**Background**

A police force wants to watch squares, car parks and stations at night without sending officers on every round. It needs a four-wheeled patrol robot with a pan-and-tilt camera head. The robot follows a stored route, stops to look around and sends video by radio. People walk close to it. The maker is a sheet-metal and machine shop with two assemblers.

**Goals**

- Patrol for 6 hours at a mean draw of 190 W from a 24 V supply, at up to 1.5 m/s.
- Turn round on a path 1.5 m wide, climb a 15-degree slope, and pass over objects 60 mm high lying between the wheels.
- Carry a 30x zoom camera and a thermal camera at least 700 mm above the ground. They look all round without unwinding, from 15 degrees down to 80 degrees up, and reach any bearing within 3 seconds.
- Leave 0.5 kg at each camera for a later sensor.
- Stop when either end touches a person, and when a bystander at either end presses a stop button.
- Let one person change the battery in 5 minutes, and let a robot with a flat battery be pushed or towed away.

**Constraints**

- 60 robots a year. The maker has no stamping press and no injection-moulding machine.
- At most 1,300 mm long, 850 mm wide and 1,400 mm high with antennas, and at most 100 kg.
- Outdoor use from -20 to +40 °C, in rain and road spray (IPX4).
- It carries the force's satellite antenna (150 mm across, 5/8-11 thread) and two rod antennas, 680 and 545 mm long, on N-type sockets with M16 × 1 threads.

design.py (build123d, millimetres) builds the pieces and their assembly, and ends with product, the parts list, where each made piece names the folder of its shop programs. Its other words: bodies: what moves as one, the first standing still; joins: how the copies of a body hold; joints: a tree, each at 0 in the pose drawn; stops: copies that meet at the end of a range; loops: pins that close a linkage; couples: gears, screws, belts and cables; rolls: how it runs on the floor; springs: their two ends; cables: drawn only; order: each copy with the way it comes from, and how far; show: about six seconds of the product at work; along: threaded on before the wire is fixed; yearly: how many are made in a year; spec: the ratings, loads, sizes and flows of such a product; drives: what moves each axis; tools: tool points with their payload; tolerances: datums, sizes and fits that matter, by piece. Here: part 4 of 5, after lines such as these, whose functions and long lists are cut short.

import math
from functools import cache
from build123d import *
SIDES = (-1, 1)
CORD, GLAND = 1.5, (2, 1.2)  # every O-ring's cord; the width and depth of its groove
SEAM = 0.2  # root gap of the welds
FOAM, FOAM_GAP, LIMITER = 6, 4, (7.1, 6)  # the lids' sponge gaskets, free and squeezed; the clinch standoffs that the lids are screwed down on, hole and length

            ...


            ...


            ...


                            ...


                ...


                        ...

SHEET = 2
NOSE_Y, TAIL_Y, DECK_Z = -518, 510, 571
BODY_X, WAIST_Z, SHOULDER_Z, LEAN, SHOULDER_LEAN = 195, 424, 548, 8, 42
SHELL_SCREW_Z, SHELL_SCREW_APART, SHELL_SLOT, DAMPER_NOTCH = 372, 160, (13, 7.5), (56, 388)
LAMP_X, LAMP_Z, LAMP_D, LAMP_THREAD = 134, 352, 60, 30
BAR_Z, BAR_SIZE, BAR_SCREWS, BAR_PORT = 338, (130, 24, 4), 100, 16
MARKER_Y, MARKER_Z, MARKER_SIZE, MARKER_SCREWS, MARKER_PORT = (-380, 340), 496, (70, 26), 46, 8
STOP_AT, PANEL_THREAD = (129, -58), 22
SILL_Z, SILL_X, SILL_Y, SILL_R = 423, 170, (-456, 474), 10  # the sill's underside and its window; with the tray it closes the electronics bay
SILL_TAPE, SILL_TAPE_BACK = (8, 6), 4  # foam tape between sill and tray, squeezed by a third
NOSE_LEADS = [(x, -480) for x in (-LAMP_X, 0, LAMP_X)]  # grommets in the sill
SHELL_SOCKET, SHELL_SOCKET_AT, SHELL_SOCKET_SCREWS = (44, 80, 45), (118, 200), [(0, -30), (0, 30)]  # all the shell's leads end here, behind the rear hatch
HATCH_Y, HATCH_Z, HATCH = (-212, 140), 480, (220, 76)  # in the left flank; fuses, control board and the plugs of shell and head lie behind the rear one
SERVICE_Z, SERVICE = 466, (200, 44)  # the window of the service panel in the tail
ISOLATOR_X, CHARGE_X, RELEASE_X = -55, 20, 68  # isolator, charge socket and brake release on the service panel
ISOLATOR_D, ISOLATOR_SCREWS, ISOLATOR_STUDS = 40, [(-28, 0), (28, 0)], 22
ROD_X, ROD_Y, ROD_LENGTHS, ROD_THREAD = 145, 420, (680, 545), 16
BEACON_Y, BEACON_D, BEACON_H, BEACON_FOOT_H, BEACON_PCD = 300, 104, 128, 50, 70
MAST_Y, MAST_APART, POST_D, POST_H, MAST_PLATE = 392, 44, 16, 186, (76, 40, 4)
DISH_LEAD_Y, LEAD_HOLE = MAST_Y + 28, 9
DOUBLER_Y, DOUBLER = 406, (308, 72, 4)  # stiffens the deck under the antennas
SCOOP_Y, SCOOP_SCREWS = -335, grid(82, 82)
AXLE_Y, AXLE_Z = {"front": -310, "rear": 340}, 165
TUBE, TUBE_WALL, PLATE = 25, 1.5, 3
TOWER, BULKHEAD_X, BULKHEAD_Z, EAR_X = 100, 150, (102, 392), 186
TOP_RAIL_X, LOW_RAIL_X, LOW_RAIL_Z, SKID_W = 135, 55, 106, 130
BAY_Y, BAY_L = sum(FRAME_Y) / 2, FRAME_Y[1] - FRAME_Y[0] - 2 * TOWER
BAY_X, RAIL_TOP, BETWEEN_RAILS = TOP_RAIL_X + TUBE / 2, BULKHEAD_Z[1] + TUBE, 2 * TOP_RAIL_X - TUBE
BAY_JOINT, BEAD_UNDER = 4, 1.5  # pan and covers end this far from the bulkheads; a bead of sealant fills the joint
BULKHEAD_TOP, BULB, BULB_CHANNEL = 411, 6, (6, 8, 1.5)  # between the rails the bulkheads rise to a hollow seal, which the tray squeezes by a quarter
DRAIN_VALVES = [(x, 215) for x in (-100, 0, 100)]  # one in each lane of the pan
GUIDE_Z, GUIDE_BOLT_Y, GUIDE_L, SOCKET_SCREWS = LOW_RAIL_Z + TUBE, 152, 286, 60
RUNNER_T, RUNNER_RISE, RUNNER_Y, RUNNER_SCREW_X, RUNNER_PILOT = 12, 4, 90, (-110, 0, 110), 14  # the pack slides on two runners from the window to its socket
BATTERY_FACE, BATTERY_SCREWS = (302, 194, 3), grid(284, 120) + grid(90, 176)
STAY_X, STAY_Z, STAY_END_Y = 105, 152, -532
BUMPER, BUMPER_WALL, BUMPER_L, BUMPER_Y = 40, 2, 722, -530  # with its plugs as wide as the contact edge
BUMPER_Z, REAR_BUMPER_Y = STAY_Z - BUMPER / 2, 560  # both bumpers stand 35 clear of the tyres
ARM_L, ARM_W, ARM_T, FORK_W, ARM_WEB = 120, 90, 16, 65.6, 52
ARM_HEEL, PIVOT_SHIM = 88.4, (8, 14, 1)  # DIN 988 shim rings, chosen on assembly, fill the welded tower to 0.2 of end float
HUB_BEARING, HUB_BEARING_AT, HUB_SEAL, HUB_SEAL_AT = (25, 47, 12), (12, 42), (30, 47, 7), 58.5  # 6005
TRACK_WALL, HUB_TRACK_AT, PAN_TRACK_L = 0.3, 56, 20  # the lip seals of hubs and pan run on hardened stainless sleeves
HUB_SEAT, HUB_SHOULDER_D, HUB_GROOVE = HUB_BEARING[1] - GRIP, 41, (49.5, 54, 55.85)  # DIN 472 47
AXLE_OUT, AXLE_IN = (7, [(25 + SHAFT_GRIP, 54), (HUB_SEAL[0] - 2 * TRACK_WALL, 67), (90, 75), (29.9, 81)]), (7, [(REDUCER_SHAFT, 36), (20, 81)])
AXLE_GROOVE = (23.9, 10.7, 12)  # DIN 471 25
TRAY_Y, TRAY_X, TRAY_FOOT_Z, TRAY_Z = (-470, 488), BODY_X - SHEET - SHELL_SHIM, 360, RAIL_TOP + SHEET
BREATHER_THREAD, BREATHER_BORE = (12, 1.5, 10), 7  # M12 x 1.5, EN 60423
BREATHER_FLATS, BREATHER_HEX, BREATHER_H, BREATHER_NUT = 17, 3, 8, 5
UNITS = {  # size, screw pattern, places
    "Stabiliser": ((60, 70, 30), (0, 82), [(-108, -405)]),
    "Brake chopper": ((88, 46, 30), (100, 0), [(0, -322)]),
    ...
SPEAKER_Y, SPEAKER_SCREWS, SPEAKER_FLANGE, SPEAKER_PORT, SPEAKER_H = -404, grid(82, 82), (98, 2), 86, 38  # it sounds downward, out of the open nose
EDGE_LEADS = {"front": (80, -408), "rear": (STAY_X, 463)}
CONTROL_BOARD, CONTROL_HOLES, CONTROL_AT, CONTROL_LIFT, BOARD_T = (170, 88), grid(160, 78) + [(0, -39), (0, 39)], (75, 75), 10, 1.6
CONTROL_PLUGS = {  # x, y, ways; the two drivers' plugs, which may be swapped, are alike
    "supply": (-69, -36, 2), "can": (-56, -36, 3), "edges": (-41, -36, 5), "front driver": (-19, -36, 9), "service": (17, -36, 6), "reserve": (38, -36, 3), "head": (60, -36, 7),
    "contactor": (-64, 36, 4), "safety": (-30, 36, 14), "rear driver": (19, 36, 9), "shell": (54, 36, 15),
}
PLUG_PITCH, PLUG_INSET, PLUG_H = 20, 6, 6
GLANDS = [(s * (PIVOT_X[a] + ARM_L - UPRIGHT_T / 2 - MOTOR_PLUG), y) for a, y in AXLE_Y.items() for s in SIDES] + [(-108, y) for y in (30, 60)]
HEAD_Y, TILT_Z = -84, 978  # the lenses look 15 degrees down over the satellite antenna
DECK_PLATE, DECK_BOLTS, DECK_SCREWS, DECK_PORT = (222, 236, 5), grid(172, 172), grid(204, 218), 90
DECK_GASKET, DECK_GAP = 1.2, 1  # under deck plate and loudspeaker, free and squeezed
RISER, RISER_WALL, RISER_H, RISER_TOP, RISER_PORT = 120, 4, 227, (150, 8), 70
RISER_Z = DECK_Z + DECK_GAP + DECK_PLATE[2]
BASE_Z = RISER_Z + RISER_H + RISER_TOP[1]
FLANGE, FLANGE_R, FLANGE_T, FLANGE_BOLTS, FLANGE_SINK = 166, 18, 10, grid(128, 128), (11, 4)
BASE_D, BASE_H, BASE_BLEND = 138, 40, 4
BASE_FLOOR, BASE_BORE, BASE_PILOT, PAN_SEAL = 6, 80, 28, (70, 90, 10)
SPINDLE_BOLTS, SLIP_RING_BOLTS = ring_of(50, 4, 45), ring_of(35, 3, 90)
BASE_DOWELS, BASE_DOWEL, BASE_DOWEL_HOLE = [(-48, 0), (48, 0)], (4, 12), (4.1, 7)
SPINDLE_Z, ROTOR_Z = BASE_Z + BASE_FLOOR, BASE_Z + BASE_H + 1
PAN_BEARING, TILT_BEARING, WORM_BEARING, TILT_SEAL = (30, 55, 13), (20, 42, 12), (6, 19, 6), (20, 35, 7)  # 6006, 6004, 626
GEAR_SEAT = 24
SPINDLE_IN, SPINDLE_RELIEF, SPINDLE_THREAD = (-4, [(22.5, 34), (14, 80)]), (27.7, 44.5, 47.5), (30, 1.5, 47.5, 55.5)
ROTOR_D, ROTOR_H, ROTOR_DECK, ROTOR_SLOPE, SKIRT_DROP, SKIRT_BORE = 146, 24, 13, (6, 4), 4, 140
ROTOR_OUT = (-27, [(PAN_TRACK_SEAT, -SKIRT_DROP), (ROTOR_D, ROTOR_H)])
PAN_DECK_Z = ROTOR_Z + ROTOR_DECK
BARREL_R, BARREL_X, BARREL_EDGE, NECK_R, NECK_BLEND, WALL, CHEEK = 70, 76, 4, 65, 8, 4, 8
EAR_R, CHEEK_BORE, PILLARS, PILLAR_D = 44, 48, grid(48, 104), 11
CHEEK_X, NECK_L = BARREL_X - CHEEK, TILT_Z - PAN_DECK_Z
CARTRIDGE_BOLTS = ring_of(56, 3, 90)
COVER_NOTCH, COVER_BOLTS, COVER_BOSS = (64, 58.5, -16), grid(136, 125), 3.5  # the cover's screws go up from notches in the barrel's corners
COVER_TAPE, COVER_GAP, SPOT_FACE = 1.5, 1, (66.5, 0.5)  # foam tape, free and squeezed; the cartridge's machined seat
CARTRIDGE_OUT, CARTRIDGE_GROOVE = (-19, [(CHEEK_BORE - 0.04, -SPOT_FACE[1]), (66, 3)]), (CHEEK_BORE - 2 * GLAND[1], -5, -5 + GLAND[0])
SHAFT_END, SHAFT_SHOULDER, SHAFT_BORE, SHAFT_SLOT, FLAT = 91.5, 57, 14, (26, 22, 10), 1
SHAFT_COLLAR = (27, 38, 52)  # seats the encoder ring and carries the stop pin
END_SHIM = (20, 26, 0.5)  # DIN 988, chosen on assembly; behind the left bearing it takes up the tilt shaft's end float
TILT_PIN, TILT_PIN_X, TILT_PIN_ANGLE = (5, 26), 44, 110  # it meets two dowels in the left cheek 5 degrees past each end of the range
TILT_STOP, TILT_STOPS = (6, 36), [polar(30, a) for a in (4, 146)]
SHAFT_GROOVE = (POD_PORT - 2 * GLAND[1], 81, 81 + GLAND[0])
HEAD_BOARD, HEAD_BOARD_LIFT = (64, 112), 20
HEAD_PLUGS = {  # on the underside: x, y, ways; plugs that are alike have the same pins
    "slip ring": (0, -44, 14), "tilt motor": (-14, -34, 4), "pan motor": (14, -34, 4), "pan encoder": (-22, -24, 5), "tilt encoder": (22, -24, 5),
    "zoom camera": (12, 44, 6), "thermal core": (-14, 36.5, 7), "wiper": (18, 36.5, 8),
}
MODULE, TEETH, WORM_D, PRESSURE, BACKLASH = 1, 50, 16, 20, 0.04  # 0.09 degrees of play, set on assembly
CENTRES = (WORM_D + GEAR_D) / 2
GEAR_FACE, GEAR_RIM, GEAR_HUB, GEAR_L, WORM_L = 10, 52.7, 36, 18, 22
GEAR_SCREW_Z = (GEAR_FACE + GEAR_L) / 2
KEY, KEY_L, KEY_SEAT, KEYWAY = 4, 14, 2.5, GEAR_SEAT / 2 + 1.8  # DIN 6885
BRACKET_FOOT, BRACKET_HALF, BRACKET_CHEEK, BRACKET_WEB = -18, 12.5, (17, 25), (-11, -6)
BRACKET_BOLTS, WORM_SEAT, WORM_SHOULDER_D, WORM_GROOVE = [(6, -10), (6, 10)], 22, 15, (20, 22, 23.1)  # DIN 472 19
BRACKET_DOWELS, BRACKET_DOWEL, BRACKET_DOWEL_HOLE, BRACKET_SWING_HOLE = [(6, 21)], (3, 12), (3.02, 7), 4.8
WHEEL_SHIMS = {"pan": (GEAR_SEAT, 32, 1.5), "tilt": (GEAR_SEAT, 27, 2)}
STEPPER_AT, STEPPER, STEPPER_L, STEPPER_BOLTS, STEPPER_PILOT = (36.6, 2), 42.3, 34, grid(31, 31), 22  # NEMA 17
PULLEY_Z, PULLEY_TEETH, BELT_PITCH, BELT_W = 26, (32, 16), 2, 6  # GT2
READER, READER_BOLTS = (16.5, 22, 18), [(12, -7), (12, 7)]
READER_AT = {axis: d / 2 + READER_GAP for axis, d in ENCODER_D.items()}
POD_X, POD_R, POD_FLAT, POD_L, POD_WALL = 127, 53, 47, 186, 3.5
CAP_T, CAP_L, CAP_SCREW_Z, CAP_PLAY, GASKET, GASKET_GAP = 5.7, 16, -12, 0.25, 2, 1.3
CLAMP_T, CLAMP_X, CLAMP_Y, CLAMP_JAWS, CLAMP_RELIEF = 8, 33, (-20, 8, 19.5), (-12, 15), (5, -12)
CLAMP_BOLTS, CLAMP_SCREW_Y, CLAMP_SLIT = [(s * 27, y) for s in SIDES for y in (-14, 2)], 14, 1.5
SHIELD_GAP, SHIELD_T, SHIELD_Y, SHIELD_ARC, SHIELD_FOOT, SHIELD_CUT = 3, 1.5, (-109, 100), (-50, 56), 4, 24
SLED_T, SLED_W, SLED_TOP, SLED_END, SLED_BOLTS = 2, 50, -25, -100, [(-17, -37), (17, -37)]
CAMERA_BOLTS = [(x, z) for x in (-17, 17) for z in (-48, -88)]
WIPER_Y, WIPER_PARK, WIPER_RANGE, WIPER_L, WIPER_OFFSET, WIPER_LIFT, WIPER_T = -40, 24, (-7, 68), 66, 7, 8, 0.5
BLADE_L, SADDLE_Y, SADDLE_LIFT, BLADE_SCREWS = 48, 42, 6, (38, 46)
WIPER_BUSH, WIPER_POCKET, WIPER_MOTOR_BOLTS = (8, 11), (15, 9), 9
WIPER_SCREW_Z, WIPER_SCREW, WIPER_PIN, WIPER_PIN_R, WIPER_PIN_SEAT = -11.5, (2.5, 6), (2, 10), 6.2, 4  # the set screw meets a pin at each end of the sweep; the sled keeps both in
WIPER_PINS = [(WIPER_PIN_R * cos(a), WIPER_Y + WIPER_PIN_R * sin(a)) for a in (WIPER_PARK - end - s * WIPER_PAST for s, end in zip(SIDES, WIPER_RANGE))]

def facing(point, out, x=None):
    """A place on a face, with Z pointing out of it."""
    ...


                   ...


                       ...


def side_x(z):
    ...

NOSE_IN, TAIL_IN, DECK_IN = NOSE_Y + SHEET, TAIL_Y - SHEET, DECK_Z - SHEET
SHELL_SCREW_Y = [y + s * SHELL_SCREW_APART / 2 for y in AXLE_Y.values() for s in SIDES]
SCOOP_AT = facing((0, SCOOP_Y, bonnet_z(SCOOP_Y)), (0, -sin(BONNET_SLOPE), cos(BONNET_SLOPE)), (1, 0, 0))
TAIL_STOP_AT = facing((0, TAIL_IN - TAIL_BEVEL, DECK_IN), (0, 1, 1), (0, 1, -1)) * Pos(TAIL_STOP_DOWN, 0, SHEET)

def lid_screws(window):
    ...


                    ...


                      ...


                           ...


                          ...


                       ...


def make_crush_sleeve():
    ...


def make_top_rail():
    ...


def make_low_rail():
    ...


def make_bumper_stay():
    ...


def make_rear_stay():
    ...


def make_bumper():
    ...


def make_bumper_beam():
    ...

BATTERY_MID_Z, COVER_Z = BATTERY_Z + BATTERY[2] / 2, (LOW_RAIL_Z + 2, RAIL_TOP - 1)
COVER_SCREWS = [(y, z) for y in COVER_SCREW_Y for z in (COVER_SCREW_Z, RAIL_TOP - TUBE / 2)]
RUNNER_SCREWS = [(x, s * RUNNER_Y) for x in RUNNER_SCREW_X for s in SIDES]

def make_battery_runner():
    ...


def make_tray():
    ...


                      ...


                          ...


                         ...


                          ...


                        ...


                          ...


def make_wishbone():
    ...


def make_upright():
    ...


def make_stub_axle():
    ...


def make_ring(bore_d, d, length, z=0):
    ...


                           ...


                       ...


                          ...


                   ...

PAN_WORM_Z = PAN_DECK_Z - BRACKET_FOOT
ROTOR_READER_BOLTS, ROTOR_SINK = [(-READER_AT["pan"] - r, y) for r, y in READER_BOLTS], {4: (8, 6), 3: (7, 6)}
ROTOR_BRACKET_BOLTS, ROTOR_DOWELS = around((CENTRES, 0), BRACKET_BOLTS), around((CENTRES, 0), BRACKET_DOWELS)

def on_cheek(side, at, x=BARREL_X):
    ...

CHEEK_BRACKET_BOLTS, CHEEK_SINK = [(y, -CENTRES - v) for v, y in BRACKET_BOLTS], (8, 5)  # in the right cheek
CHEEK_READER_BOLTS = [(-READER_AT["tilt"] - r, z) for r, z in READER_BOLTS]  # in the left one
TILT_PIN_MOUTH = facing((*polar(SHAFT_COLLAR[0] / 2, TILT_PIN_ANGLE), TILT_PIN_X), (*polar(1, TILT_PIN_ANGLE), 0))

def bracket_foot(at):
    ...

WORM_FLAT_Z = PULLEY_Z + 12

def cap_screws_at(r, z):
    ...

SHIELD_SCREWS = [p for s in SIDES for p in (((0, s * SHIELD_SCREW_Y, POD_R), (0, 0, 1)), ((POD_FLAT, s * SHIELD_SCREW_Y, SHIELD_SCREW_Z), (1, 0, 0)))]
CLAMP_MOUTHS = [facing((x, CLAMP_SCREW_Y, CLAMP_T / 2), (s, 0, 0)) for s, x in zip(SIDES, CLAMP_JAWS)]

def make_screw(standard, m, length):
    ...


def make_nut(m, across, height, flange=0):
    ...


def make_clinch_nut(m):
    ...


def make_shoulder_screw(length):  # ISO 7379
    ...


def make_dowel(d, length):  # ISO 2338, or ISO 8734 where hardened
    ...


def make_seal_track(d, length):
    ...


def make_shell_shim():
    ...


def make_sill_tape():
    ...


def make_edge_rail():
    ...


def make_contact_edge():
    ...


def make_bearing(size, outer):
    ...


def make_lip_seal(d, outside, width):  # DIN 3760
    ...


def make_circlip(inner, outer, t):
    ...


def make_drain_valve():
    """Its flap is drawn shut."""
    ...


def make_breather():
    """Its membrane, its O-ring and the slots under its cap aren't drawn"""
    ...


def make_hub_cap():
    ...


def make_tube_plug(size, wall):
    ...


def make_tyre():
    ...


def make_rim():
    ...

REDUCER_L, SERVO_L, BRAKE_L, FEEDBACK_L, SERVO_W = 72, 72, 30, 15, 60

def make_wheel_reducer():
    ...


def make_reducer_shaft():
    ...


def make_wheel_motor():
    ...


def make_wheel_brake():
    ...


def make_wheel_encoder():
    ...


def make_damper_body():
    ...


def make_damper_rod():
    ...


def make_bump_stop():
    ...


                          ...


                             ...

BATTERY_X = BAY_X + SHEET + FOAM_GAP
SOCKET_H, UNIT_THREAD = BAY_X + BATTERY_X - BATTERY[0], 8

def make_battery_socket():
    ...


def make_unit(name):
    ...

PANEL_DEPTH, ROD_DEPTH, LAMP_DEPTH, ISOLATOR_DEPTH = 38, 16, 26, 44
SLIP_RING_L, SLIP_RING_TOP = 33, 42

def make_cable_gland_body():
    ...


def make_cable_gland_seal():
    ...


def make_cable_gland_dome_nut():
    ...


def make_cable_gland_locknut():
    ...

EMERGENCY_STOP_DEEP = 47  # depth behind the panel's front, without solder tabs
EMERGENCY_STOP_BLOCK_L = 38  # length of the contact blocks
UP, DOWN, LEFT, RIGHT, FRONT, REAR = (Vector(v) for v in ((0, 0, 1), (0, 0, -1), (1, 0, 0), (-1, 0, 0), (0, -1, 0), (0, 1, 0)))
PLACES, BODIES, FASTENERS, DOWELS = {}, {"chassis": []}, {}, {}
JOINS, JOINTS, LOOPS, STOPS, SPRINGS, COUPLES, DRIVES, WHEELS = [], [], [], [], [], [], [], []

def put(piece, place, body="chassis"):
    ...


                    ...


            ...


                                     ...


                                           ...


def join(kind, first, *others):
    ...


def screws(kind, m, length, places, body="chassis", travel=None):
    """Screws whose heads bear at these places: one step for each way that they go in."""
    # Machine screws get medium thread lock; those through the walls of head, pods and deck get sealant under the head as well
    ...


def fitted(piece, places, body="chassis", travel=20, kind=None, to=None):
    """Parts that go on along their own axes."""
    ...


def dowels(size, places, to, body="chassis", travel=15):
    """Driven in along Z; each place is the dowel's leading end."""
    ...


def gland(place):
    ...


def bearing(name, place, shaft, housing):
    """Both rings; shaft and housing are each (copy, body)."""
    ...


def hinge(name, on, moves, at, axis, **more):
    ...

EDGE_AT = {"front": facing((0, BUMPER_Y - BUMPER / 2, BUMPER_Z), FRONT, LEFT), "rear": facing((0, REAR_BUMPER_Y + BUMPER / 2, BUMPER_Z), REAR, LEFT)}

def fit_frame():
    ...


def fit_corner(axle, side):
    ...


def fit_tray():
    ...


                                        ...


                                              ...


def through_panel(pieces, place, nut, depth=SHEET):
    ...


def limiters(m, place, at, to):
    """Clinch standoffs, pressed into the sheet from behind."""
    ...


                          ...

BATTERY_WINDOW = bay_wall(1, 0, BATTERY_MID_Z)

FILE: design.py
def fit_battery_bay():  # before the tray, whose flanges hang past the covers
    runners = [put("Battery runner", facing((0, BAY_Y + s * RUNNER_Y + RUNNER_T / 2, LOW_RAIL_Z), FRONT, LEFT)) for s in SIDES]
    steps = [{"put": runners, "path": [[0, 0, TUBE + 5], [320, 0, 0]]}]
    for s in SIDES:
        guide = put("Battery guide", Pos(0, BAY_Y, GUIDE_Z) * Rot(0, 0, 90 - 90 * s))
        nuts = fitted("Clinch nut M6", on_top([(e * LOW_RAIL_X, BAY_Y + s * GUIDE_BOLT_Y) for e in SIDES], GUIDE_Z + SHEET), kind="press", to=guide)
        steps += group(f"guide {'rear' if s > 0 else 'front'}", [step(guide), *nuts], LEFT, 320)
    from_below = lambda at: underneath(around((0, BAY_Y), at), LOW_RAIL_Z - SHEET)
    pan = put("Belly pan", Pos(0, BAY_Y, 0))
    steps += [*group("belly pan", [step(pan), *fitted("Drain valve", on_top(around((0, BAY_Y), DRAIN_VALVES), LOW_RAIL_Z))], DOWN),
              *screws("Button screw", 6, 35, from_below(grid(2 * LOW_RAIL_X, 2 * GUIDE_BOLT_Y))), *screws("Tapping screw", 4.2, 13, from_below(RUNNER_SCREWS))]
    right, left = (put(piece, bay_wall(s, 0, 0, BAY_X)) for s, piece in zip(SIDES, ("Socket cover", "Battery cover")))
    socket = [*fitted("Battery socket", [facing((-BAY_X, BAY_Y, BATTERY_MID_Z), LEFT, REAR)]), *screws("Button screw", 4, 8, [bay_wall(-1, s * SOCKET_SCREWS / 2, BATTERY_MID_Z) for s in SIDES])]
    # The covers' laps on rails and pan are bedded in the same sealant as their ends.
    for s, name, parts in zip(SIDES, ("socket cover", "battery cover"), ([step(right), *socket], [step(left), limiters(5, BATTERY_WINDOW, BATTERY_SCREWS, left)])):
        steps += [{"group": name, "steps": parts}, {"put": ["@" + name], "path": [[s * 8, 0, 0], [0, 2.5, 0], [s * 52, 0, 0]]}]  # past the front damper's pin
    steps += screws("Tapping screw", 4.2, 9.5, [bay_wall(s, y, z) for s in SIDES for y, z in COVER_SCREWS])
    for s, wall in zip(SIDES, ("Front bulkhead-2", "Rear bulkhead-1")):
        bead = put("Bay sealant", facing((0, BAY_Y + s * (BAY_L - BAY_JOINT) / 2, 0), FRONT, LEFT))
        join("glue", bead, wall, pan, right, left)
        steps += [{"put": [bead], "in_place": "poured"}, *fitted("Bulkhead seal", [Pos(0, BAY_Y + s * (BAY_L + PLATE) / 2, BULKHEAD_TOP)], kind="glue", to=wall)]
    return steps


def fit_battery():
    face = bay_wall(1, 0, BATTERY_MID_Z, BATTERY_X)
    return [*sponge("Battery gasket", BATTERY_WINDOW), step(put("Battery", face), LEFT, 330), *screws("Button screw", 5, 8, [face * p for p in on_top(BATTERY_SCREWS, BATTERY_FACE[2])])]


def nose_at(x, z): return facing((x, NOSE_Y, z), FRONT, LEFT)
def flank_at(s, y, z=MARKER_Z): return facing((s * side_x(z), y, z), (s * cos(LEAN), 0, sin(LEAN)), REAR)


HATCHES, SERVICE_AT = [flank_at(1, y, HATCH_Z) for y in HATCH_Y], facing((0, TAIL_Y, SERVICE_Z), REAR, LEFT)
ISOLATOR_AT, CHARGE_AT, RELEASE_AT = (SERVICE_AT * Pos(x, 0, FOAM_GAP + SHEET) for x in (ISOLATOR_X, CHARGE_X, RELEASE_X))


def fit_shell():
    # Stop buttons, markers, beacon and lamps stand on the thin gaskets that they are sold with, which aren't drawn
    skin = put("Top skin", Pos())
    steps, sill, doubled = [step(skin)], put("Sill", Pos(0, 0, SILL_Z)), SHEET + DOUBLER[2]
    rib = put("Sill rib", facing((0, SILL_Y[0] - SILL_TAPE_BACK, SILL_Z + SHEET + SEAM / 2), FRONT, LEFT))
    join("weld", sill, skin, rib)
    for hand, s in (("Left", 1), ("Right", -1)):
        panel, fender, skirt = (put(f"{hand} {piece}", Pos()) for piece in ("side panel", "fender", "skirt"))
        join("weld", panel, skin, sill, fender, skirt)  # TIG, dressed flush
        join("weld", fender, skirt)
        steps += [step(panel, DOWN, 300), step(fender, LEFT * s), step(skirt, DOWN, 120)]
    steps += [*fitted("Clinch nut M4", underneath([(x, HEAD_Y + y) for x, y in DECK_SCREWS], DECK_IN), kind="press", to=skin),
              *(limiters(4, place, lid_screws(HATCH), "Left side panel-1") for place in HATCHES), limiters(4, SERVICE_AT, lid_screws(SERVICE), skin),
              *group("sill", [step(sill), step(rib)], DOWN, 150), *fitted("Deck grommet", on_top(NOSE_LEADS, SILL_Z + SHEET)), step(put("Deck doubler", Pos(0, DOUBLER_Y, DECK_Z - doubled)), DOWN, 30),
              step(put("Shell socket", Pos(*SHELL_SOCKET_AT, DECK_IN)), DOWN, 30), *screws("Button screw", 4, 8, on_top(around(SHELL_SOCKET_AT, SHELL_SOCKET_SCREWS), DECK_Z))]
    for s, rod in zip(SIDES, ("Long antenna", "Short antenna")):
        join("glue", f"{rod}-1", f"{rod} socket-1")  # bonded by its maker
        steps += through_panel(["Lamp", "Lamp lens"], nose_at(s * LAMP_X, LAMP_Z), "Lamp nut")
        steps += fitted("Antenna O-ring", [Pos(s * ROD_X, ROD_Y, DECK_Z + GLAND[1] - CORD / 2)])
        steps += through_panel([f"{rod} socket", rod], Pos(s * ROD_X, ROD_Y, DECK_Z), "Antenna nut", doubled)
        for y in MARKER_Y:
            place = flank_at(s, y)
            steps += [step([put("Marker base", place), put("Marker lens", place)], axis_of(place)), *screws("Button screw", 3, 8, inside(place, [(e * MARKER_SCREWS / 2, 0) for e in SIDES]), travel=40)]
    for place in (Pos(*STOP_AT, DECK_Z), TAIL_STOP_AT):
        steps += [step([put("Emergency stop body", place), put("Emergency stop head", place)], axis_of(place), 20),
                  *(step(put(f"Emergency stop {part}", place), -axis_of(place), 15) for part in ("nut", "contacts"))]
    steps += [*fitted("Nose sensor", [nose_at(0, BAR_Z)], travel=25), *screws("Button screw", 3, 5, inside(nose_at(0, BAR_Z), [(s * BAR_SCREWS / 2, 0) for s in SIDES])),
              step(put("Bonnet scoop", Pos())), *screws("Tapping screw", 4.2, 13, inside(SCOOP_AT, SCOOP_SCREWS, 0))]
    join("glue", "Deck doubler-1", skin)  # bedded in polyurethane sealant, so that no water creeps from the posts' feet between the two
    beacon, mast = Pos(0, BEACON_Y, DECK_Z), Pos(0, MAST_Y, DECK_Z)
    posts, top = [(s * MAST_APART / 2, 0) for s in SIDES], POST_H + MAST_PLATE[2]
    steps += [*gland(Pos(0, DISH_LEAD_Y, DECK_Z)), *fitted("Deck grommet", [beacon]), *fitted("Beacon foot", [beacon]),
              step([put(f"Beacon {part}", beacon * Pos(0, 0, BEACON_FOOT_H)) for part in ("base", "lens", "top")]),
              *screws("Cap screw", 4, 60, inside(beacon, ring_of(BEACON_PCD, 3, 90))),
              *fitted("Antenna post", [mast * p for p in on_top(posts, 0)]), *screws("Button screw", 6, 16, inside(mast, posts, doubled)),
              *fitted("Antenna plate", [mast * Pos(0, 0, POST_H)]), *screws("Button screw", 6, 16, [mast * p for p in on_top(posts, top)]),
              step([put(piece, mast * Pos(0, 0, top)) for piece in ("Satellite antenna", "Antenna rim")]),
              *fitted("Antenna bolt", [mast * p for p in underneath([(0, 0)], POST_H)])]
    flanks = lambda x: [facing((s * x, y, SHELL_SCREW_Z), (s, 0, 0), REAR * s) for s in SIDES for y in SHELL_SCREW_Y]
    return [*group("shell", steps, UP, 330), step([put("Shell shim", place) for place in flanks(TRAY_X)], DOWN, 50),
            *fitted("Washer M6", flanks(BODY_X)), *screws("Button screw", 6, 16, flanks(BODY_X + 1.6))]


def screw_lid(place, window):
    return screws("Button screw", 4, 8, [place * p for p in on_top(lid_screws(window), FOAM_GAP + SHEET)])


def close_hatches():  # once the leads of shell and head are plugged in
    return [s for place in HATCHES for s in (*sponge("Hatch gasket", place), *fitted("Hatch cover", [place * Pos(0, 0, FOAM_GAP)]), *screw_lid(place, HATCH))]


def fit_service_panel():
    """Its leads are drawn out through the window and put on first. With the pack out, it comes off before the shell is lifted."""
    panel = put("Service panel", SERVICE_AT * Pos(0, 0, FOAM_GAP))
    controls = [step(panel), *fitted("Clinch nut M4", inside(ISOLATOR_AT, ISOLATOR_SCREWS), kind="press", to=panel), *fitted("Isolator", [ISOLATOR_AT], travel=50),
                *screws("Button screw", 4, 10, [ISOLATOR_AT * p for p in on_top(ISOLATOR_SCREWS, 4)]),
                *through_panel(["Charge socket"], CHARGE_AT, "Panel nut"), *through_panel(["Brake release"], RELEASE_AT, "Panel nut")]
    return [*sponge("Service gasket", SERVICE_AT), *group("service panel", controls, REAR), *screw_lid(SERVICE_AT, SERVICE)]


HEAD, TILT = Pos(0, HEAD_Y, 0), Pos(0, HEAD_Y, TILT_Z)
DRIVE_AT = {"pan": HEAD * facing((CENTRES, 0, PAN_WORM_Z), REAR, UP), "tilt": TILT * facing((-CHEEK_X - BRACKET_FOOT, 0, -CENTRES), REAR, LEFT)}


def fit_worm_drive(axis, gear_body):
    """The steps that build the drive unit; the wheel, its key, its shim, and the step that locks it against the shim. Worm and wheel are packed with gear grease."""
    place, worm_body, motor_body = DRIVE_AT[axis], f"{axis} worm", f"{axis} motor"
    along, motor_at = lambda z: place * Pos(0, 0, z), place * Pos(*STEPPER_AT, BRACKET_CHEEK[0])
    bracket, worm = put("Drive bracket", place, "pan"), put("Worm", place, worm_body)
    rings = [bearing("Worm bearing", along(z), (worm, worm_body), (bracket, "pan")) for z in (-WORM_SEAT, WORM_SEAT - WORM_BEARING[2])]
    motor = [put("Stepper", motor_at, "pan"), put("Stepper shaft", motor_at, motor_body)]
    pulleys = [put("Worm pulley", along(PULLEY_Z), worm_body), put("Motor pulley", place * Pos(*STEPPER_AT, PULLEY_Z), motor_body)]
    belt = put("Belt", along(PULLEY_Z + 1.5) * Rot(0, 0, math.degrees(math.atan2(STEPPER_AT[1], STEPPER_AT[0]))), "pan")
    out = Plane(place).x_dir
    unit = [step(bracket), step(rings[0], REAR), step(worm, REAR), step(rings[1], REAR, 30), *fitted("Worm circlip", [along(WORM_GROOVE[1])], "pan", 25), step(motor, FRONT, 30),
            *screws("Button screw", 3, 12, [motor_at * p for p in on_top(STEPPER_BOLTS, BRACKET_CHEEK[1] - BRACKET_CHEEK[0])], "pan"), step(pulleys[0], REAR, 20),
            *screws("Set screw", 3, 5, [place * facing((7.5, 0, WORM_FLAT_Z), LEFT)], worm_body), step(pulleys[1], REAR, 20),
            *screws("Set screw", 3, 4, [place * facing((STEPPER_AT[0] + 6, STEPPER_AT[1], WORM_FLAT_Z), LEFT)], motor_body), {"put": [belt], "in_place": "wound"}]  # it goes on round the motor's pulley
    gear_at = place * facing((-GEAR_FACE / 2, -CENTRES, 0), LEFT, REAR)
    gear = put("Worm wheel", gear_at, gear_body)
    key = put("Key", gear_at * facing((GEAR_SEAT / 2 - KEY_SEAT, 0, GEAR_L / 2), LEFT, UP), gear_body)
    shim = put(f"{axis.title()} wheel shim", gear_at * Pos(0, 0, -WHEEL_SHIMS[axis][2]), gear_body)
    lock = screws("Set screw", 4, 6, [gear_at * facing((FLAT - GEAR_SEAT / 2 - 6, 0, GEAR_SCREW_Z), RIGHT)], gear_body)
    hinge(worm_body, "pan", worm_body, place.position, REAR)
    hinge(motor_body, "pan", motor_body, motor_at.position, REAR)
    COUPLES.append({"follows": worm_body, "drive": axis, "ratio": TEETH, "between": [worm, gear]})
    COUPLES.append({"follows": motor_body, "drive": worm_body, "between": pulleys[::-1], "belt": belt})
    DRIVES.append({"joint": axis, "by": motor, "rated": 4, "peak": 6, "speed": 70, "brake": True})
    return unit, gear, key, shim, lock


def fit_head():
    level = lambda z: HEAD * Pos(0, 0, z)
    deck, riser, top = put("Deck plate", level(DECK_Z + DECK_GAP)), put("Riser", level(RISER_Z + RISER_H / 2) * Rot(90, 0, 0)), put("Riser top", level(BASE_Z - RISER_TOP[1]))
    join("weld", riser, deck, top)
    base, spindle, rotor, housing = put("Head base", level(BASE_Z)), put("Pan spindle", level(SPINDLE_Z)), put("Pan rotor", level(ROTOR_Z), "pan"), put("Head housing", TILT, "pan")
    track = put("Pan seal track", level(ROTOR_Z - SKIRT_DROP - PAN_TRACK_L), "pan")
    join("press", track, rotor)
    hinge("pan", "chassis", "pan", level(ROTOR_Z).position, UP)
    hinge("tilt", "pan", "tilt", TILT.position, RIGHT, range=[-20, 90])
    pan_unit, pan_gear, pan_key, pan_shim, pan_lock = fit_worm_drive("pan", "chassis")
    tilt_unit, tilt_gear, tilt_key, tilt_shim, tilt_lock = fit_worm_drive("tilt", "tilt")
    rings = [bearing("Pan bearing", level(ROTOR_Z + z), (spindle, "chassis"), (rotor, "pan")) for z in (ROTOR_OUT[0], 0)]

    def sealed_screws(m, length, floors):
        return [*fitted(f"Bonded seal M{m}", floors, "pan", 10), *screws("Cap screw", m, length, [p * Pos(0, 0, 1) for p in floors], "pan")]

    def from_below(m, length, at):
        return sealed_screws(m, length, [HEAD * p for p in underneath(at, ROTOR_Z + ROTOR_SINK[m][1])])

    def bracket_dowel(axis, to):
        return dowels(BRACKET_DOWEL, [DRIVE_AT[axis] * p * Pos(0, 0, 2 - BRACKET_DOWEL_HOLE[1]) for p in bracket_foot(BRACKET_DOWELS)], to, "pan", 25)

    steps = [step(rotor), step(track, DOWN, 30), step(rings[0], DOWN, 20), step(spindle, DOWN, 100), step(rings[1]), *fitted("Spindle nut", [level(PAN_DECK_Z)], travel=40),
             *fitted("Encoder ring", [level(SPINDLE_Z + SPINDLE_THREAD[3])], travel=30, kind="glue", to=spindle), step(pan_shim, UP, 25), step(pan_key, LEFT, 10), step(pan_gear, UP, 25),
             *fitted("Encoder reader", [level(PAN_DECK_Z) * Rot(0, 0, 180) * Pos(READER_AT["pan"], 0, 0)], "pan", 40), *from_below(3, 14, ROTOR_READER_BOLTS),
             {"group": "pan drive", "steps": pan_unit}, {"put": ["@pan drive"], "path": [[4, 0, 0], [0, 0, 70]]}, *bracket_dowel("pan", rotor), *from_below(4, 14, ROTOR_BRACKET_BOLTS), *pan_lock,
             *fitted("Neck O-ring", [level(PAN_DECK_Z - GLAND[1] + CORD / 2)], "pan", 90), step(housing, UP, 100), *from_below(4, 16, PILLARS),
             *group("tilt drive", tilt_unit, UP, 130), *bracket_dowel("tilt", housing),
             *sealed_screws(4, 10, [TILT * p for p in on_cheek(-1, CHEEK_BRACKET_BOLTS, BARREL_X - CHEEK_SINK[1])])]  # tightened once the wheel is locked and the mesh set

    shaft_at = TILT * facing((0, 0, 0), LEFT, REAR)
    shaft, ring = put("Tilt shaft", shaft_at, "tilt"), put("Tilt encoder ring", shaft_at * Pos(0, 0, SHAFT_COLLAR[2]), "tilt")
    join("glue", shaft, ring)
    steps += [step(put("Encoder reader", TILT * facing((CHEEK_X, -READER_AT["tilt"], 0), RIGHT, FRONT), "pan"), UP, 80),
              *screws("Sunk screw", 3, 14, [TILT * p for p in on_cheek(1, CHEEK_READER_BOLTS)], "pan"),
              step(tilt_gear, UP, 80), *group("keyed shaft", [step(shaft), step(tilt_key, DOWN, 10), step(ring, LEFT, 45)], LEFT, 190),
              step(tilt_shim, RIGHT, 45), *fitted("End shim", [shaft_at * Pos(0, 0, SHAFT_SHOULDER - END_SHIM[2])], "tilt", 45),
              *dowels(TILT_PIN, [shaft_at * TILT_PIN_MOUTH * Pos(0, 0, (SHAFT_BORE - SHAFT_COLLAR[0]) / 2 + 0.2)], shaft, "tilt"),
              *dowels(TILT_STOP, [TILT * p for p in on_cheek(1, TILT_STOPS, BARREL_X - SPOT_FACE[1] - TILT_STOP[1] - 0.2)], housing, "pan", 40)]
    for s in SIDES:
        place = TILT * facing((s * BARREL_X, 0, 0), (s, 0, 0), REAR * s)
        cartridge = put("Bearing cartridge", place, "pan")
        inside = [step(cartridge), step(bearing("Tilt bearing", place * Pos(0, 0, CARTRIDGE_OUT[0]), (shaft, "tilt"), (cartridge, "pan")), RIGHT * s, 20),
                  *fitted("Tilt seal", [place * Pos(0, 0, -4)], "pan", 12, "press", cartridge),
                  step(put("Cartridge O-ring", place * Pos(0, 0, sum(CARTRIDGE_GROOVE[1:]) / 2), "pan"), RIGHT * s, 20)]
        steps += [*group(f"cartridge {'left' if s > 0 else 'right'}", inside, LEFT * s, 45), *screws("Sunk screw", 3, 10, [place * p for p in on_top(CARTRIDGE_BOLTS, 3)], "pan")]
    steps += tilt_lock
    foot = [step(base), *fitted("Pan seal", [level(BASE_Z + BASE_H - PAN_SEAL[2])], kind="press", to=base), step(put("Base O-ring", level(BASE_Z + GLAND[1] - CORD / 2)), DOWN, 20)]
    # The base is screwed to the riser while nothing stands over its screws; the spindle's screws and the slip ring go in through the riser.
    pedestal = [step(deck), step(riser), step(top), *dowels(BASE_DOWEL, [HEAD * p for p in on_top(BASE_DOWELS, BASE_Z + BASE_DOWEL_HOLE[1] - 2 - BASE_DOWEL[1])], top),
                *group("base", foot, UP, 20), *screws("Cap screw", 6, 14, [HEAD * p for p in on_top(FLANGE_BOLTS, BASE_Z + FLANGE_T - FLANGE_SINK[1])]),
                *group("head", steps, UP, 50), *screws("Sunk screw", 4, 12, [HEAD * p for p in underneath(SPINDLE_BOLTS, BASE_Z)]),
                step([put("Slip ring", level(BASE_Z)), put("Slip ring rotor", level(BASE_Z), "pan")], DOWN, RISER_H + 63),
                *screws("Button screw", 3, 8, [HEAD * p for p in underneath(SLIP_RING_BOLTS, BASE_Z - 2.5)])]
    return [*fitted("Deck gasket", [level(DECK_Z + (DECK_GAP - DECK_GASKET) / 2)]), *group("pedestal", pedestal),
            *fitted("Washer M6", [HEAD * p for p in on_top(DECK_BOLTS, RISER_Z)]), *screws("Cap screw", 6, 18, [HEAD * p for p in on_top(DECK_BOLTS, RISER_Z + 1.6)]),
            *screws("Button screw", 4, 10, [HEAD * p for p in on_top(DECK_SCREWS, RISER_Z)])]


def close_head():
    """The board takes the leads of slip ring and pods before it is screwed down. The cover comes off with the pods in place."""
    cover, tape = put("Head cover", TILT, "pan"), put("Cover tape", TILT, "pan")
    join("glue", tape, "Head housing-1")
    inserts = fitted("Insert", [TILT * p for p in underneath(COVER_BOLTS, 0)], "pan", 10, "press", cover)  # melted in with an iron
    return [*fitted("Board standoff", [TILT * p for p in on_top(PILLARS, 0)], "pan"), *fitted("Head board", [TILT * Pos(0, 0, HEAD_BOARD_LIFT)], "pan"),
            *screws("Button screw", 3, 6, [TILT * p for p in on_top(PILLARS, HEAD_BOARD_LIFT + BOARD_T)], "pan"), step(tape), *group("cover", [step(cover), *inserts], UP, 70),
            *(s for p in underneath(COVER_BOLTS, COVER_NOTCH[2]) for s in screws("Cap screw", 3, 20, [TILT * p], "pan", 70))]


def cap_at(side, way=FRONT):
    return TILT * facing(Vector(side * POD_X, 0, 0) + way * (POD_L / 2), way, LEFT * -way.Y)


def fit_pod(side):
    name, pod, front = "thermal pod" if side > 0 else "camera pod", TILT * Pos(side * POD_X, 0, 0) * Rot(0, 0, 90 - 90 * side), cap_at(side)
    hand = "Left" if side > 0 else "Right"
    cap, sled = put("Thermal cap" if side > 0 else "Camera cap", front, "tilt"), put("Camera sled", front, "tilt")
    window = fitted("Thermal window" if side > 0 else "Camera window", [front], "tilt", 10, "glue", cap)
    carrier = [step(sled), step(put("Thermal core" if side > 0 else "Zoom camera", front, "tilt")),
               *screws("Button screw", 3, 6, [front * facing((x, SLED_TOP - SLED_T, z), (0, -1, 0)) for x, z in CAMERA_BOLTS], "tilt")]
    wiper = []
    if side < 0:
        pivot, face = front * Pos(0, WIPER_Y, 0), -CAP_L - SLED_T
        swung = pivot * Rot(0, 0, WIPER_PARK)
        motor = [put("Wiper motor", pivot * Pos(0, 0, face), "tilt"), put("Wiper motor shaft", swung * Pos(0, 0, face), "wiper")]
        window += fitted("Wiper bush", [pivot], "tilt", 20, "press", cap)
        window += dowels(WIPER_PIN, [front * p for p in underneath(WIPER_PINS, WIPER_PIN_SEAT - WIPER_POCKET[1] - 0.5)], cap, "tilt")
        carrier += [step(motor, REAR, 15), *screws("Cap screw", 1.6, 4, [pivot * p for p in on_top([(s * WIPER_MOTOR_BOLTS / 2, 0) for s in SIDES], -CAP_L)], "tilt"),
                    *fitted("Wiper shaft", [swung], "wiper", 12), *(finger := screws("Set screw", *WIPER_SCREW, [swung * facing((1 + WIPER_SCREW[1], 0, WIPER_SCREW_Z), LEFT)], "wiper"))]
        STOPS.extend({"joint": "wiper", "at": at, "between": [finger[0]["put"][0], pin["put"][0]]} for at, pin in zip(WIPER_RANGE, window[-2:]))  # it finds its zero against these
        arm_top, blade_at = WIPER_LIFT + WIPER_T, swung * Pos(-WIPER_OFFSET, 0, 0)
        arm = [step(put("Wiper arm", swung, "wiper")), step([put(f"Wiper {part}", blade_at, "wiper") for part in ("saddle", "blade")], REAR, 10),
               *screws("Pan screw", 2, 3, [blade_at * p for p in on_top([(0, y) for y in BLADE_SCREWS], SADDLE_LIFT + WIPER_T)], "wiper")]
        wiper = [*group("wiper", arm, FRONT, 15), *fitted("Washer M3", [swung * Pos(0, 0, arm_top)], "wiper"),
                 *screws("Button screw", 3, 6, [swung * Pos(0, 0, arm_top + 0.5)], "wiper")]
        hinge("wiper", "tilt", "wiper", pivot.position, REAR, range=WIPER_RANGE)
        DRIVES.append({"joint": "wiper", "by": motor, "rated": 0.06, "peak": 0.22, "speed": 180})
    gasket = lambda place, way: step(put("Pod gasket", place * Pos(0, 0, -CAP_T - (GASKET + GASKET_GAP) / 2), "tilt"), -way, 15)
    cap_screws = lambda place: screws("Sunk screw", 3, 10, [place * p for p in cap_screws_at(POD_R, CAP_SCREW_Z)], "tilt")
    optics = [step(cap), *window, gasket(front, FRONT), *group(f"{name} sled", carrier, REAR, 30),
              *screws("Button screw", 3, 8, [front * p for p in underneath(SLED_BOLTS, -CAP_L - SLED_T)], "tilt"), *wiper]
    hub = TILT * facing((side * (SHAFT_END - CLAMP_T / 2) - CLAMP_T / 2, 0, 0), LEFT, REAR)
    clamp = put("Pod clamp", hub, "tilt")
    join("clamp", clamp, "Tilt shaft-1")
    whole = [step(put("Pod tube", pod, "tilt")), step(clamp, REAR, 125), *screws("Sunk screw", 4, 10, [pod * p for p in on_cheek(-1, CLAMP_BOLTS, POD_FLAT)], "tilt"),
             *group(f"{name} optics", optics, FRONT, 110), *cap_screws(front)]
    rear, spots = cap_at(side, REAR), [pod * facing(*at) for at in SHIELD_SCREWS]
    return [*fitted("Pod O-ring", [TILT * facing((side * sum(SHAFT_GROOVE[1:]) / 2, 0, 0), LEFT * side)], "tilt", 15),
            *group(name, whole, LEFT * side, 30), *screws("Cap screw", 4, 25, [hub * CLAMP_MOUTHS[1]], "tilt", 100),
            *group(f"{name} back", [step(put("Rear cap", rear, "tilt")), gasket(rear, REAR)], REAR, 25), *cap_screws(rear),
            *fitted("Shield spacer", spots, "tilt", 10), step(put(f"{hand} sunshield", TILT * Pos(side * POD_X, 0, 0), "tilt"), (UP + LEFT * side * 0.5).normalized(), 30),
            *screws("Button screw", 3, 8, [p * Pos(0, 0, SHIELD_GAP + SHIELD_T) for p in spots], "tilt")]


frame_steps = fit_frame()
corner_steps = [fit_corner(axle, side) for axle in AXLE_Y for side in SIDES]
ORDER = [*frame_steps, *(s for first, _ in corner_steps for s in first), *fit_battery_bay(), *fit_tray(), *fit_shell(), *fit_head(),
         *fit_pod(-1), *fit_pod(1), *close_head(), *fit_service_panel(), *close_hatches(), *fit_battery(), *(s for _, last in corner_steps for s in last)]


# Harness
# Plugs, ring lugs and the ties that bundle the leads aren't drawn

CABLES, BEND, RED, DARK, GREY, BLUE = [], 3.4, "red rubber", "black rubber", "grey rubber", "blue rubber"
YELLOW = "yellow rubber"


def run(d, body, corners):
    """Points and headings along a lead that passes these corners, each rounded to BEND diameters."""
    corners = [Vector(c) for c in corners]
    ways = [(b - a).normalized() for a, b in zip(corners, corners[1:])]
    points = [(corners[0], ways[0])]
    for corner, before, after in zip(corners[1:], ways, ways[1:]):
        half = before.get_angle(after) / 2
        back, middle = BEND * d * tan(half), (after - before).normalized() * BEND * d * (1 / cos(half) - 1)
        points += [(corner - before * back, before), *[(corner + middle, (before + after).normalized())] * (half > 25), (corner + after * back, after)]
    points.append((corners[-1], ways[-1]))
    return [[body, xyz(p), xyz(way)] for k, (p, way) in enumerate(points) if k == 0 or (p - points[k - 1][0]).length > 1]


def cable(d, finish, *corners, body="chassis", then=()):
    CABLES.append({"d": d, "finish": finish, "through": [*run(d, body, corners), *then]})


def socket(name, row, k, copy=0):
    """The top of a unit's socket: row -1 is its front row."""
    (w, d, h), _, places = UNITS[name]
    return Vector(*places[copy], TRAY_Z + h + PLUG_H) + (PLUG_PITCH * (k - (w // PLUG_PITCH - 1) / 2), row * (d / 2 - PLUG_INSET), 0)

def plug(name): return Vector(*CONTROL_AT, TRAY_Z - SHEET + CONTROL_LIFT + BOARD_T + PLUG_H) + CONTROL_PLUGS[name][:2]
def at_level(p, z): return Vector(p.X, p.Y, z)
def arch(a, b, z, *via): return [a, at_level(a, z), *[(x, y, z) for x, y in via], at_level(b, z), b]
def behind(place, depth, lead): return [(place * Pos(0, 0, -z)).position for z in (depth + lead, depth)]


def shell_socket(x, y, z): return Vector(*SHELL_SOCKET_AT, DECK_IN) + (x, y, z)


def wire_battery():
    """From the pack's socket through the tray to the service panel and the fuse block."""
    plus, minus = (Vector(SOCKET_H / 2 - BAY_X, BAY_Y + s * 10, BATTERY_MID_Z + 18) for s in SIDES)
    feed, back = (Vector(*at, TRAY_Z) for at in GLANDS[-2:])
    live, switched = ((ISOLATOR_AT * Pos(s * ISOLATOR_STUDS / 2, 0, 4.5 - ISOLATOR_DEPTH)).position + UP * 4 for s in SIDES)
    inlet, key = (behind(place, PANEL_DEPTH, 25)[::-1] for place in (CHARGE_AT, RELEASE_AT))
    fuse = lambda *at: socket("Fuse block", *at)
    cable(8, RED, plus, at_level(plus, 300), at_level(feed, 385), at_level(feed, 522), (live.X, 300, 522), at_level(live, 522), live)
    cable(8, RED, *arch(switched, fuse(-1, 0), 512, (switched.X, 330)))
    cable(8, DARK, minus, at_level(minus, 300), at_level(back, 385), at_level(back, 534), at_level(fuse(-1, 1), 534), fuse(-1, 1))
    cable(5, RED, inlet[0] + RIGHT * 5, inlet[1] + RIGHT * 5, (live.X, inlet[1].Y, SERVICE_Z), live + DOWN * 4 + FRONT * 4.5)
    cable(5, DARK, *(p + UP * 6 for p in inlet), at_level(inlet[1], 506) + FRONT * 25, at_level(fuse(1, 2), 506), fuse(1, 2))
    cable(3, YELLOW, *(p + LEFT * s * 6 for s, lead in ((1, inlet), (-1, key[::-1])) for p in lead))
    cable(6, YELLOW, *key, at_level(key[1], 500) + FRONT * 25, at_level(plug("service"), 500), plug("service"))


def wire_power():
    fuse, contactor, low, steady = (lambda *at, unit=unit: socket(unit, *at) for unit in ("Fuse block", "Contactor", "Converter", "Stabiliser"))
    cable(8, RED, *arch(fuse(1, 0), contactor(1, 1), 515))
    for copy, (axle, row) in enumerate(zip(AXLE_Y, SIDES)):
        driver = lambda k: socket("Servo driver", -row, k, copy)
        cable(6, RED, *arch(contactor(row, 0), driver(0), 510))
        cable(6, DARK, *arch(fuse(row, 3), driver(6), 504))
        cable(5, YELLOW, *arch(plug(f"{axle} driver"), driver(4), 492 - 14 * copy))
    cable(5, RED, *arch(socket("Brake chopper", -1, 1), socket("Servo driver", -1, 3), 478))
    cable(5, DARK, *arch(fuse(1, 1), low(-1, 3), 482))
    cable(4, DARK, *arch(fuse(-1, 2), steady(1, 2), 498))
    cable(4, DARK, *arch(steady(1, 1), plug("supply"), 486, (-90, -190)))
    cable(3, YELLOW, *arch(plug("contactor"), contactor(-1, 1), 498))
    cable(6, YELLOW, *arch(plug("safety"), socket("Safety relay", -1, 3), 484))
    front, rear = ((place * Pos(STAY_X, 0, 0)).position for place in EDGE_AT.values())
    ahead, astern = (Vector(*at, BUMPER_Z) for at in EDGE_LEADS.values())
    cable(3, YELLOW, front, front + REAR * 115, *arch(ahead, socket("Edge relay", -1, 0), 486, (ahead.X, -30)))
    cable(3, YELLOW, rear, *arch(astern, socket("Edge relay", 1, 0), 486))
    cable(4, YELLOW, *arch(socket("Edge relay", -1, 1), plug("edges"), 477, (100, 300), (100, 110)))
    cable(4, DARK, *arch(socket("Brake reserve", -1, 1), plug("reserve"), 514, (-20, 150)))
    cable(4, DARK, *arch(low(-1, 0), socket("Computer", 1, 0), 496))
    cable(4, DARK, *arch(low(1, 3), socket("Ethernet switch", 1, 0), 470))
    cable(4, DARK, *arch(low(1, 0), socket("Radio", 1, 0), 472))
    cable(4, DARK, *arch(low(1, 2), socket("Satellite receiver", -1, 0), 478))


def wire_wheels():
    for copy, (axle, row) in enumerate(zip(AXLE_Y, SIDES)):
        for s in SIDES:
            way, carrier = Vector(*GLANDS[2 * copy + (s > 0)], TRAY_Z - 14), f"{axle} {'left' if s > 0 else 'right'} upright"
            end = at_level(way, AXLE_Z + SERVO_W / 2 + 10)
            slack = [[carrier, xyz((way + end) / 2 + LEFT * s * 45), xyz(DOWN)], [carrier, xyz(end), xyz(DOWN)]]
            cable(8, "orange rubber", *arch(socket("Servo driver", row, 3 + s * (1 + copy), copy), way, 488), then=slack)
        cable(4, GREY, *arch(socket("Computer", row, 2), socket("Servo driver", -row, 2, copy), 492))
    cable(4, GREY, *arch(socket("Computer", 1, 4), plug("can"), 494))


def wire_tray():
    """The leads of shell and head end in plugs behind the rear hatch."""
    port, end = lambda *at: socket("Ethernet switch", *at), -SHELL_SOCKET[2] - PLUG_H
    cable(5, BLUE, *arch(port(-1, 0), socket("Computer", 1, 5), 500))
    cable(5, BLUE, *arch(port(1, 1), socket("Radio", -1, 3), 486))
    cable(5, BLUE, *arch(port(1, 3), socket("Satellite receiver", 1, 3), 472))
    cable(3, DARK, *arch(socket("Computer", -1, 3), Vector(0, SPEAKER_Y, TRAY_Z + DECK_GAP + SPEAKER_H), 496))
    zoom, thermal, supply = (Vector(x, HEAD_Y + y, BASE_Z - 10) for x, y in ring_of(9, 3, 150))
    cable(5, BLUE, *arch(port(-1, 1), zoom, 548))
    cable(5, BLUE, *arch(port(-1, 2), thermal, 542))
    cable(5, DARK, *arch(plug("head"), supply, 528, (85, plug("head").Y)))
    cable(7, YELLOW, *arch(plug("shell"), shell_socket(0, -26, end), 480))
    cable(3, DARK, *arch(socket("Computer", 1, 3), shell_socket(-8, -12, end), 489))
    for start, y, z in ((socket("Radio", 1, 2), 0, 494), (socket("Radio", 1, 3), 13, 488), (socket("Satellite receiver", 1, 2), 26, 480)):
        cable(5, DARK, *arch(start, shell_socket(0, y, end), z))


def wire_shell():
    """Its leads run under the deck to its socket, and stay with it when it is lifted."""
    w, length, _ = SHELL_SOCKET
    front, rear, inboard = (lambda x, z: shell_socket(x, -length / 2, z)), (lambda x, z: shell_socket(x, length / 2, z)), (lambda y, z: shell_socket(-w / 2, y, z))

    def along_flank(s, x, z, k):
        """From the bonnet to the socket: the left flank's leads into its front, the right flank's across to its inner side."""
        end = front(16 - 10 * k, -18) if s > 0 else inboard(8 * k - 32, -13)
        return (s * x, -300, z), (s * x, 100, z), end + FRONT * 25 if s > 0 else (s * x, end.Y, end.Z), end

    for s, way in zip(SIDES, NOSE_LEADS[::2]):
        lamp, _ = behind(nose_at(s * LAMP_X, LAMP_Z), LAMP_DEPTH, 0)
        cable(3, DARK, lamp, (*way, LAMP_Z), (*way, 470), *along_flank(s, 154, 535, 1))
        ahead, astern = (behind(flank_at(s, y), 0, 24)[::-1] for y in MARKER_Y)
        cable(3, DARK, *ahead, *along_flank(s, 160, 535, 0))
        end = rear(16, -39) if s > 0 else inboard(0, -13)
        cable(3, DARK, *astern, (astern[1].X, 300, 530), end + REAR * 25 if s > 0 else (astern[1].X, end.Y, end.Z), end)
        coax, end = Vector(s * ROD_X, ROD_Y, DECK_Z - ROD_DEPTH), rear(14, -28) if s > 0 else inboard(12, -19)
        cable(5, DARK, coax, at_level(coax, 534), end + REAR * 40 if s > 0 else (coax.X, end.Y, end.Z), end)
    eye, _ = behind(nose_at(0, BAR_Z), 18, 0)
    cable(3, DARK, eye, (*NOSE_LEADS[1], BAR_Z), (*NOSE_LEADS[1], 476), (130, -430, 492), *along_flank(1, 149, 530, 2))
    dish, beacon = Vector(0, DISH_LEAD_Y, DECK_Z + POST_H + MAST_PLATE[2] + 10), Vector(0, BEACON_Y, DECK_Z + BEACON_FOOT_H)
    cable(5, DARK, dish, at_level(dish, 540), rear(0, -29) + REAR * 60, rear(0, -29))
    cable(3, DARK, beacon, at_level(beacon, 545), inboard(28, -24) + RIGHT * 40, inboard(28, -24))
    entry = Pos(0, 0, 8 - EMERGENCY_STOP_DEEP)
    deck = (Pos(*STOP_AT, DECK_Z) * entry * Pos(0, EMERGENCY_STOP_BLOCK_L / 2 - 4, 0)).position
    tail = (TAIL_STOP_AT * entry * Pos(0, 4 - EMERGENCY_STOP_BLOCK_L / 2, 0)).position
    cable(4, YELLOW, deck, (deck.X, front(0, 0).Y, deck.Z))
    end = at_level(rear(-14, 0), tail.Z)
    cable(4, YELLOW, tail, (end.X, tail.Y, tail.Z), end)


def wire_head():
    at = lambda x, y, z: Vector(x, HEAD_Y + y, z)
    header = lambda name: at(*HEAD_PLUGS[name][:2], TILT_Z + HEAD_BOARD_LIFT - PLUG_H)
    under = lambda name, drop: [header(name) + DOWN * drop, header(name)]
    stepper = lambda axis: behind(DRIVE_AT[axis] * Pos(*STEPPER_AT, BRACKET_CHEEK[0]), STEPPER_L + PLUG_H, 11)[::-1]
    cable(6, GREY, *arch(at(0, 0, BASE_Z + SLIP_RING_TOP), header("slip ring"), TILT_Z - 61), body="pan")
    cable(2.5, DARK, *stepper("tilt"), header("tilt motor"), body="pan")
    cable(2.5, DARK, *stepper("pan"), stepper("pan")[1] + UP * 22, *under("pan motor", 28), body="pan")
    cable(2.5, GREY, at(-35, -READER[1] / 2, PAN_DECK_Z + 11), at(-35, -34, PAN_DECK_Z + 11), at(-35, -34, TILT_Z - 18), *under("pan encoder", 14), body="pan")
    cable(2.5, GREY, at(CHEEK_X - READER[2], -34, TILT_Z - 4), at(40, -34, TILT_Z - 4), *under("tilt encoder", 18), body="pan")

    def pod_lead(d, finish, name, loop, *inside):
        """Hangs in a loop behind the tilt shaft, enters its slot and leaves at its end. Heights are from the tilt axis."""
        points = run(d, "pan", [header(name), at_level(header(name), TILT_Z + loop), *(at(x, y, TILT_Z + z) for x, y, z in inside)])
        slot = next(k for k, (_, p, _) in enumerate(points) if p[1] < HEAD_Y + GEAR_SEAT / 2 + 6)
        CABLES.append({"d": d, "finish": finish, "through": points[:slot - 1] + [["tilt", *point[1:]] for point in points[slot:]]})

    def to_pod(side, y, z, back, height, length):
        x = side * (SHAFT_END + 6)
        return (x, y, z), (x, back, z), (side * POD_X, back, height), (side * POD_X, length - POD_L / 2, height)

    pod_lead(3, BLUE, "zoom camera", -15, (39, 42, -15), (38, 20, 2.5), (20, -2, 2.5), *to_pod(-1, -2, 2.5, 40, 2.5, 96))
    pod_lead(3, BLUE, "thermal core", -16, (9, 36, -16), (14, 20, -2.9), (28, -1, -2.9), *to_pod(1, -1, -2.9, 40, -2.9, 84))
    pod_lead(2.5, DARK, "wiper", -24, (47, 36, -24), (41, 19, 0), (25, 2, 0), *to_pod(-1, 2, 0, 24, WIPER_Y, CAP_L + SLED_T + 33))


for wire in (wire_battery, wire_power, wire_wheels, wire_tray, wire_shell, wire_head):
    wire()


def copies(piece, shape):
    return [place * shape for place in PLACES[piece]]


def screw_copies(piece):
    return copies(piece, make_screw(*FASTENERS[piece][:3]))


def dowel_copies(piece):
    return copies(piece, make_dowel(*DOWELS[piece]))


if __name__ == "__main__":
    assembly = Compound(children=[
        *copies("Front bulkhead", make_front_bulkhead()),  # Front bulkhead
        *copies("Rear bulkhead", make_rear_bulkhead()),  # Rear bulkhead
        *copies("Skid plate", make_skid_plate()),  # Skid plate
        *copies("Low rail", make_low_rail()),  # Low rail
        *copies("Top rail", make_top_rail()),  # Top rail
        *copies("Crush sleeve", make_crush_sleeve()),  # Crush sleeve
        *copies("Bumper stay", make_bumper_stay()),  # Bumper stay
        *copies("Bumper", make_bumper()),  # Bumper
        *copies("Bumper beam", make_bumper_beam()),  # Bumper beam
        *copies("Tower web", make_tower_web()),  # Tower web
        *copies("Edge rail", make_edge_rail()),  # Edge rail
        *copies("Contact edge", make_contact_edge()),  # Contact edge
        *copies("Tube plug", make_tube_plug(BUMPER, BUMPER_WALL)),  # Tube plug
        *copies("Rail plug", make_tube_plug(TUBE, TUBE_WALL)),  # Rail plug
        *copies("Rear stay", make_rear_stay()),  # Rear stay
        *copies("Tow eye", make_tow_eye()),  # Tow eye
        *copies("Wishbone", make_wishbone()),  # Wishbone
        *copies("Pivot bush", make_pivot_bush()),  # Pivot bush
        *copies("Shim ring", make_ring(*PIVOT_SHIM)),  # Shim ring
        *copies("Shoulder screw 8x100", make_shoulder_screw(TOWER)),  # Shoulder screw 8x100
        *copies("Flange lock nut", make_nut(6, 10, 7, 14)),  # Flange lock nut
        *copies("Upright", make_upright()),  # Upright
        *copies("Stub axle", make_stub_axle()),  # Stub axle
        *copies("Hub bearing inner ring", make_bearing(HUB_BEARING, False)),  # Hub bearing inner ring
        *copies("Hub bearing outer ring", make_bearing(HUB_BEARING, True)),  # Hub bearing outer ring
        *copies("Wheel reducer", make_wheel_reducer()),  # Wheel reducer
        *copies("Wheel motor", make_wheel_motor()),  # Wheel motor
        *copies("Wheel brake", make_wheel_brake()),  # Wheel brake
        *copies("Wheel encoder", make_wheel_encoder()),  # Wheel encoder
        *copies("Reducer shaft", make_reducer_shaft()),  # Reducer shaft
        *copies("Bearing spacer", make_bearing_spacer()),  # Bearing spacer
        *copies("Hub circlip", make_circlip(41, HUB_GROOVE[0], 1.75)),  # Hub circlip
        *copies("Hub seal", make_lip_seal(*HUB_SEAL)),  # Hub seal
        *copies("Hub seal track", make_seal_track(HUB_SEAL[0], AXLE_OUT[1][1][1] - HUB_TRACK_AT)),  # Hub seal track
        *copies("Axle circlip", make_circlip(AXLE_GROOVE[0], 30, 1.2)),  # Axle circlip
        *copies("Hub cap", make_hub_cap()),  # Hub cap
        *copies("Shoulder screw 8x90", make_shoulder_screw(ARM_W)),  # Shoulder screw 8x90
        *copies("Damper body", make_damper_body()),  # Damper body
        *copies("Damper rod", make_damper_rod()),  # Damper rod
        *copies("Bump stop", make_bump_stop()),  # Bump stop
        *copies("Spring", make_spring()),  # Spring
        *copies("Spring collar", make_spring_collar()),  # Spring collar
        *copies("Collar lock ring", make_collar_lock_ring()),  # Collar lock ring
        *copies("Damper sleeve", make_damper_sleeve()),  # Damper sleeve
        *copies("Tyre", make_tyre()),  # Tyre
        *copies("Rim", make_rim()),  # Rim
        *copies("Tray", make_tray()),  # Tray
        *copies("Head bridge", make_head_bridge()),  # Head bridge
        *copies("Clinch standoff", make_ring(3, 4.2, CONTROL_LIFT)),  # Clinch standoff
        *copies("Clinch nut M6", make_clinch_nut(6)),  # Clinch nut M6
        *copies("Shell shim", make_shell_shim()),  # Shell shim
        *copies("Sill tape", make_sill_tape()),  # Sill tape
        *copies("Cable gland body", make_cable_gland_body()),  # Cable gland body
        *copies("Cable gland seal", make_cable_gland_seal()),  # Cable gland seal
        *copies("Cable gland dome nut", make_cable_gland_dome_nut()),  # Cable gland dome nut
        *copies("Cable gland locknut", make_cable_gland_locknut()),  # Cable gland locknut
        *copies("Control board", make_control_board()),  # Control board
        *copies("Computer", make_unit("Computer")),  # Computer
        *copies("Servo driver", make_unit("Servo driver")),  # Servo driver
        *copies("Contactor", make_unit("Contactor")),  # Contactor
        *copies("Safety relay", make_unit("Safety relay")),  # Safety relay
        *copies("Stabiliser", make_unit("Stabiliser")),  # Stabiliser
        *copies("Brake chopper", make_unit("Brake chopper")),  # Brake chopper
        *copies("Fuse block", make_unit("Fuse block")),  # Fuse block
        *copies("Converter", make_unit("Converter")),  # Converter
        *copies("Ethernet switch", make_unit("Ethernet switch")),  # Ethernet switch
        *copies("Radio", make_unit("Radio")),  # Radio
        *copies("Satellite receiver", make_unit("Satellite receiver")),  # Satellite receiver
        *copies("Brake reserve", make_unit("Brake reserve")),  # Brake reserve
        *copies("Edge relay", make_unit("Edge relay")),  # Edge relay
        *copies("Weld nut M6", make_nut(6, 11, 5)),  # Weld nut M6
        *copies("Drain valve", make_drain_valve()),  # Drain valve
        *copies("Breather", make_breather()),  # Breather
        *copies("Breather nut", make_nut(BREATHER_THREAD[0], BREATHER_FLATS, BREATHER_NUT)),  # Breather nut
        *copies("Battery guide", make_battery_guide()),  # Battery guide
        *copies("Battery runner", make_battery_runner()),  # Battery runner
        *copies("Belly pan", make_belly_pan()),  # Belly pan
        *copies("Socket cover", make_socket_cover()),  # Socket cover
        *copies("Battery cover", make_battery_cover()),  # Battery cover
        *copies("Battery socket", make_battery_socket()),  # Battery socket
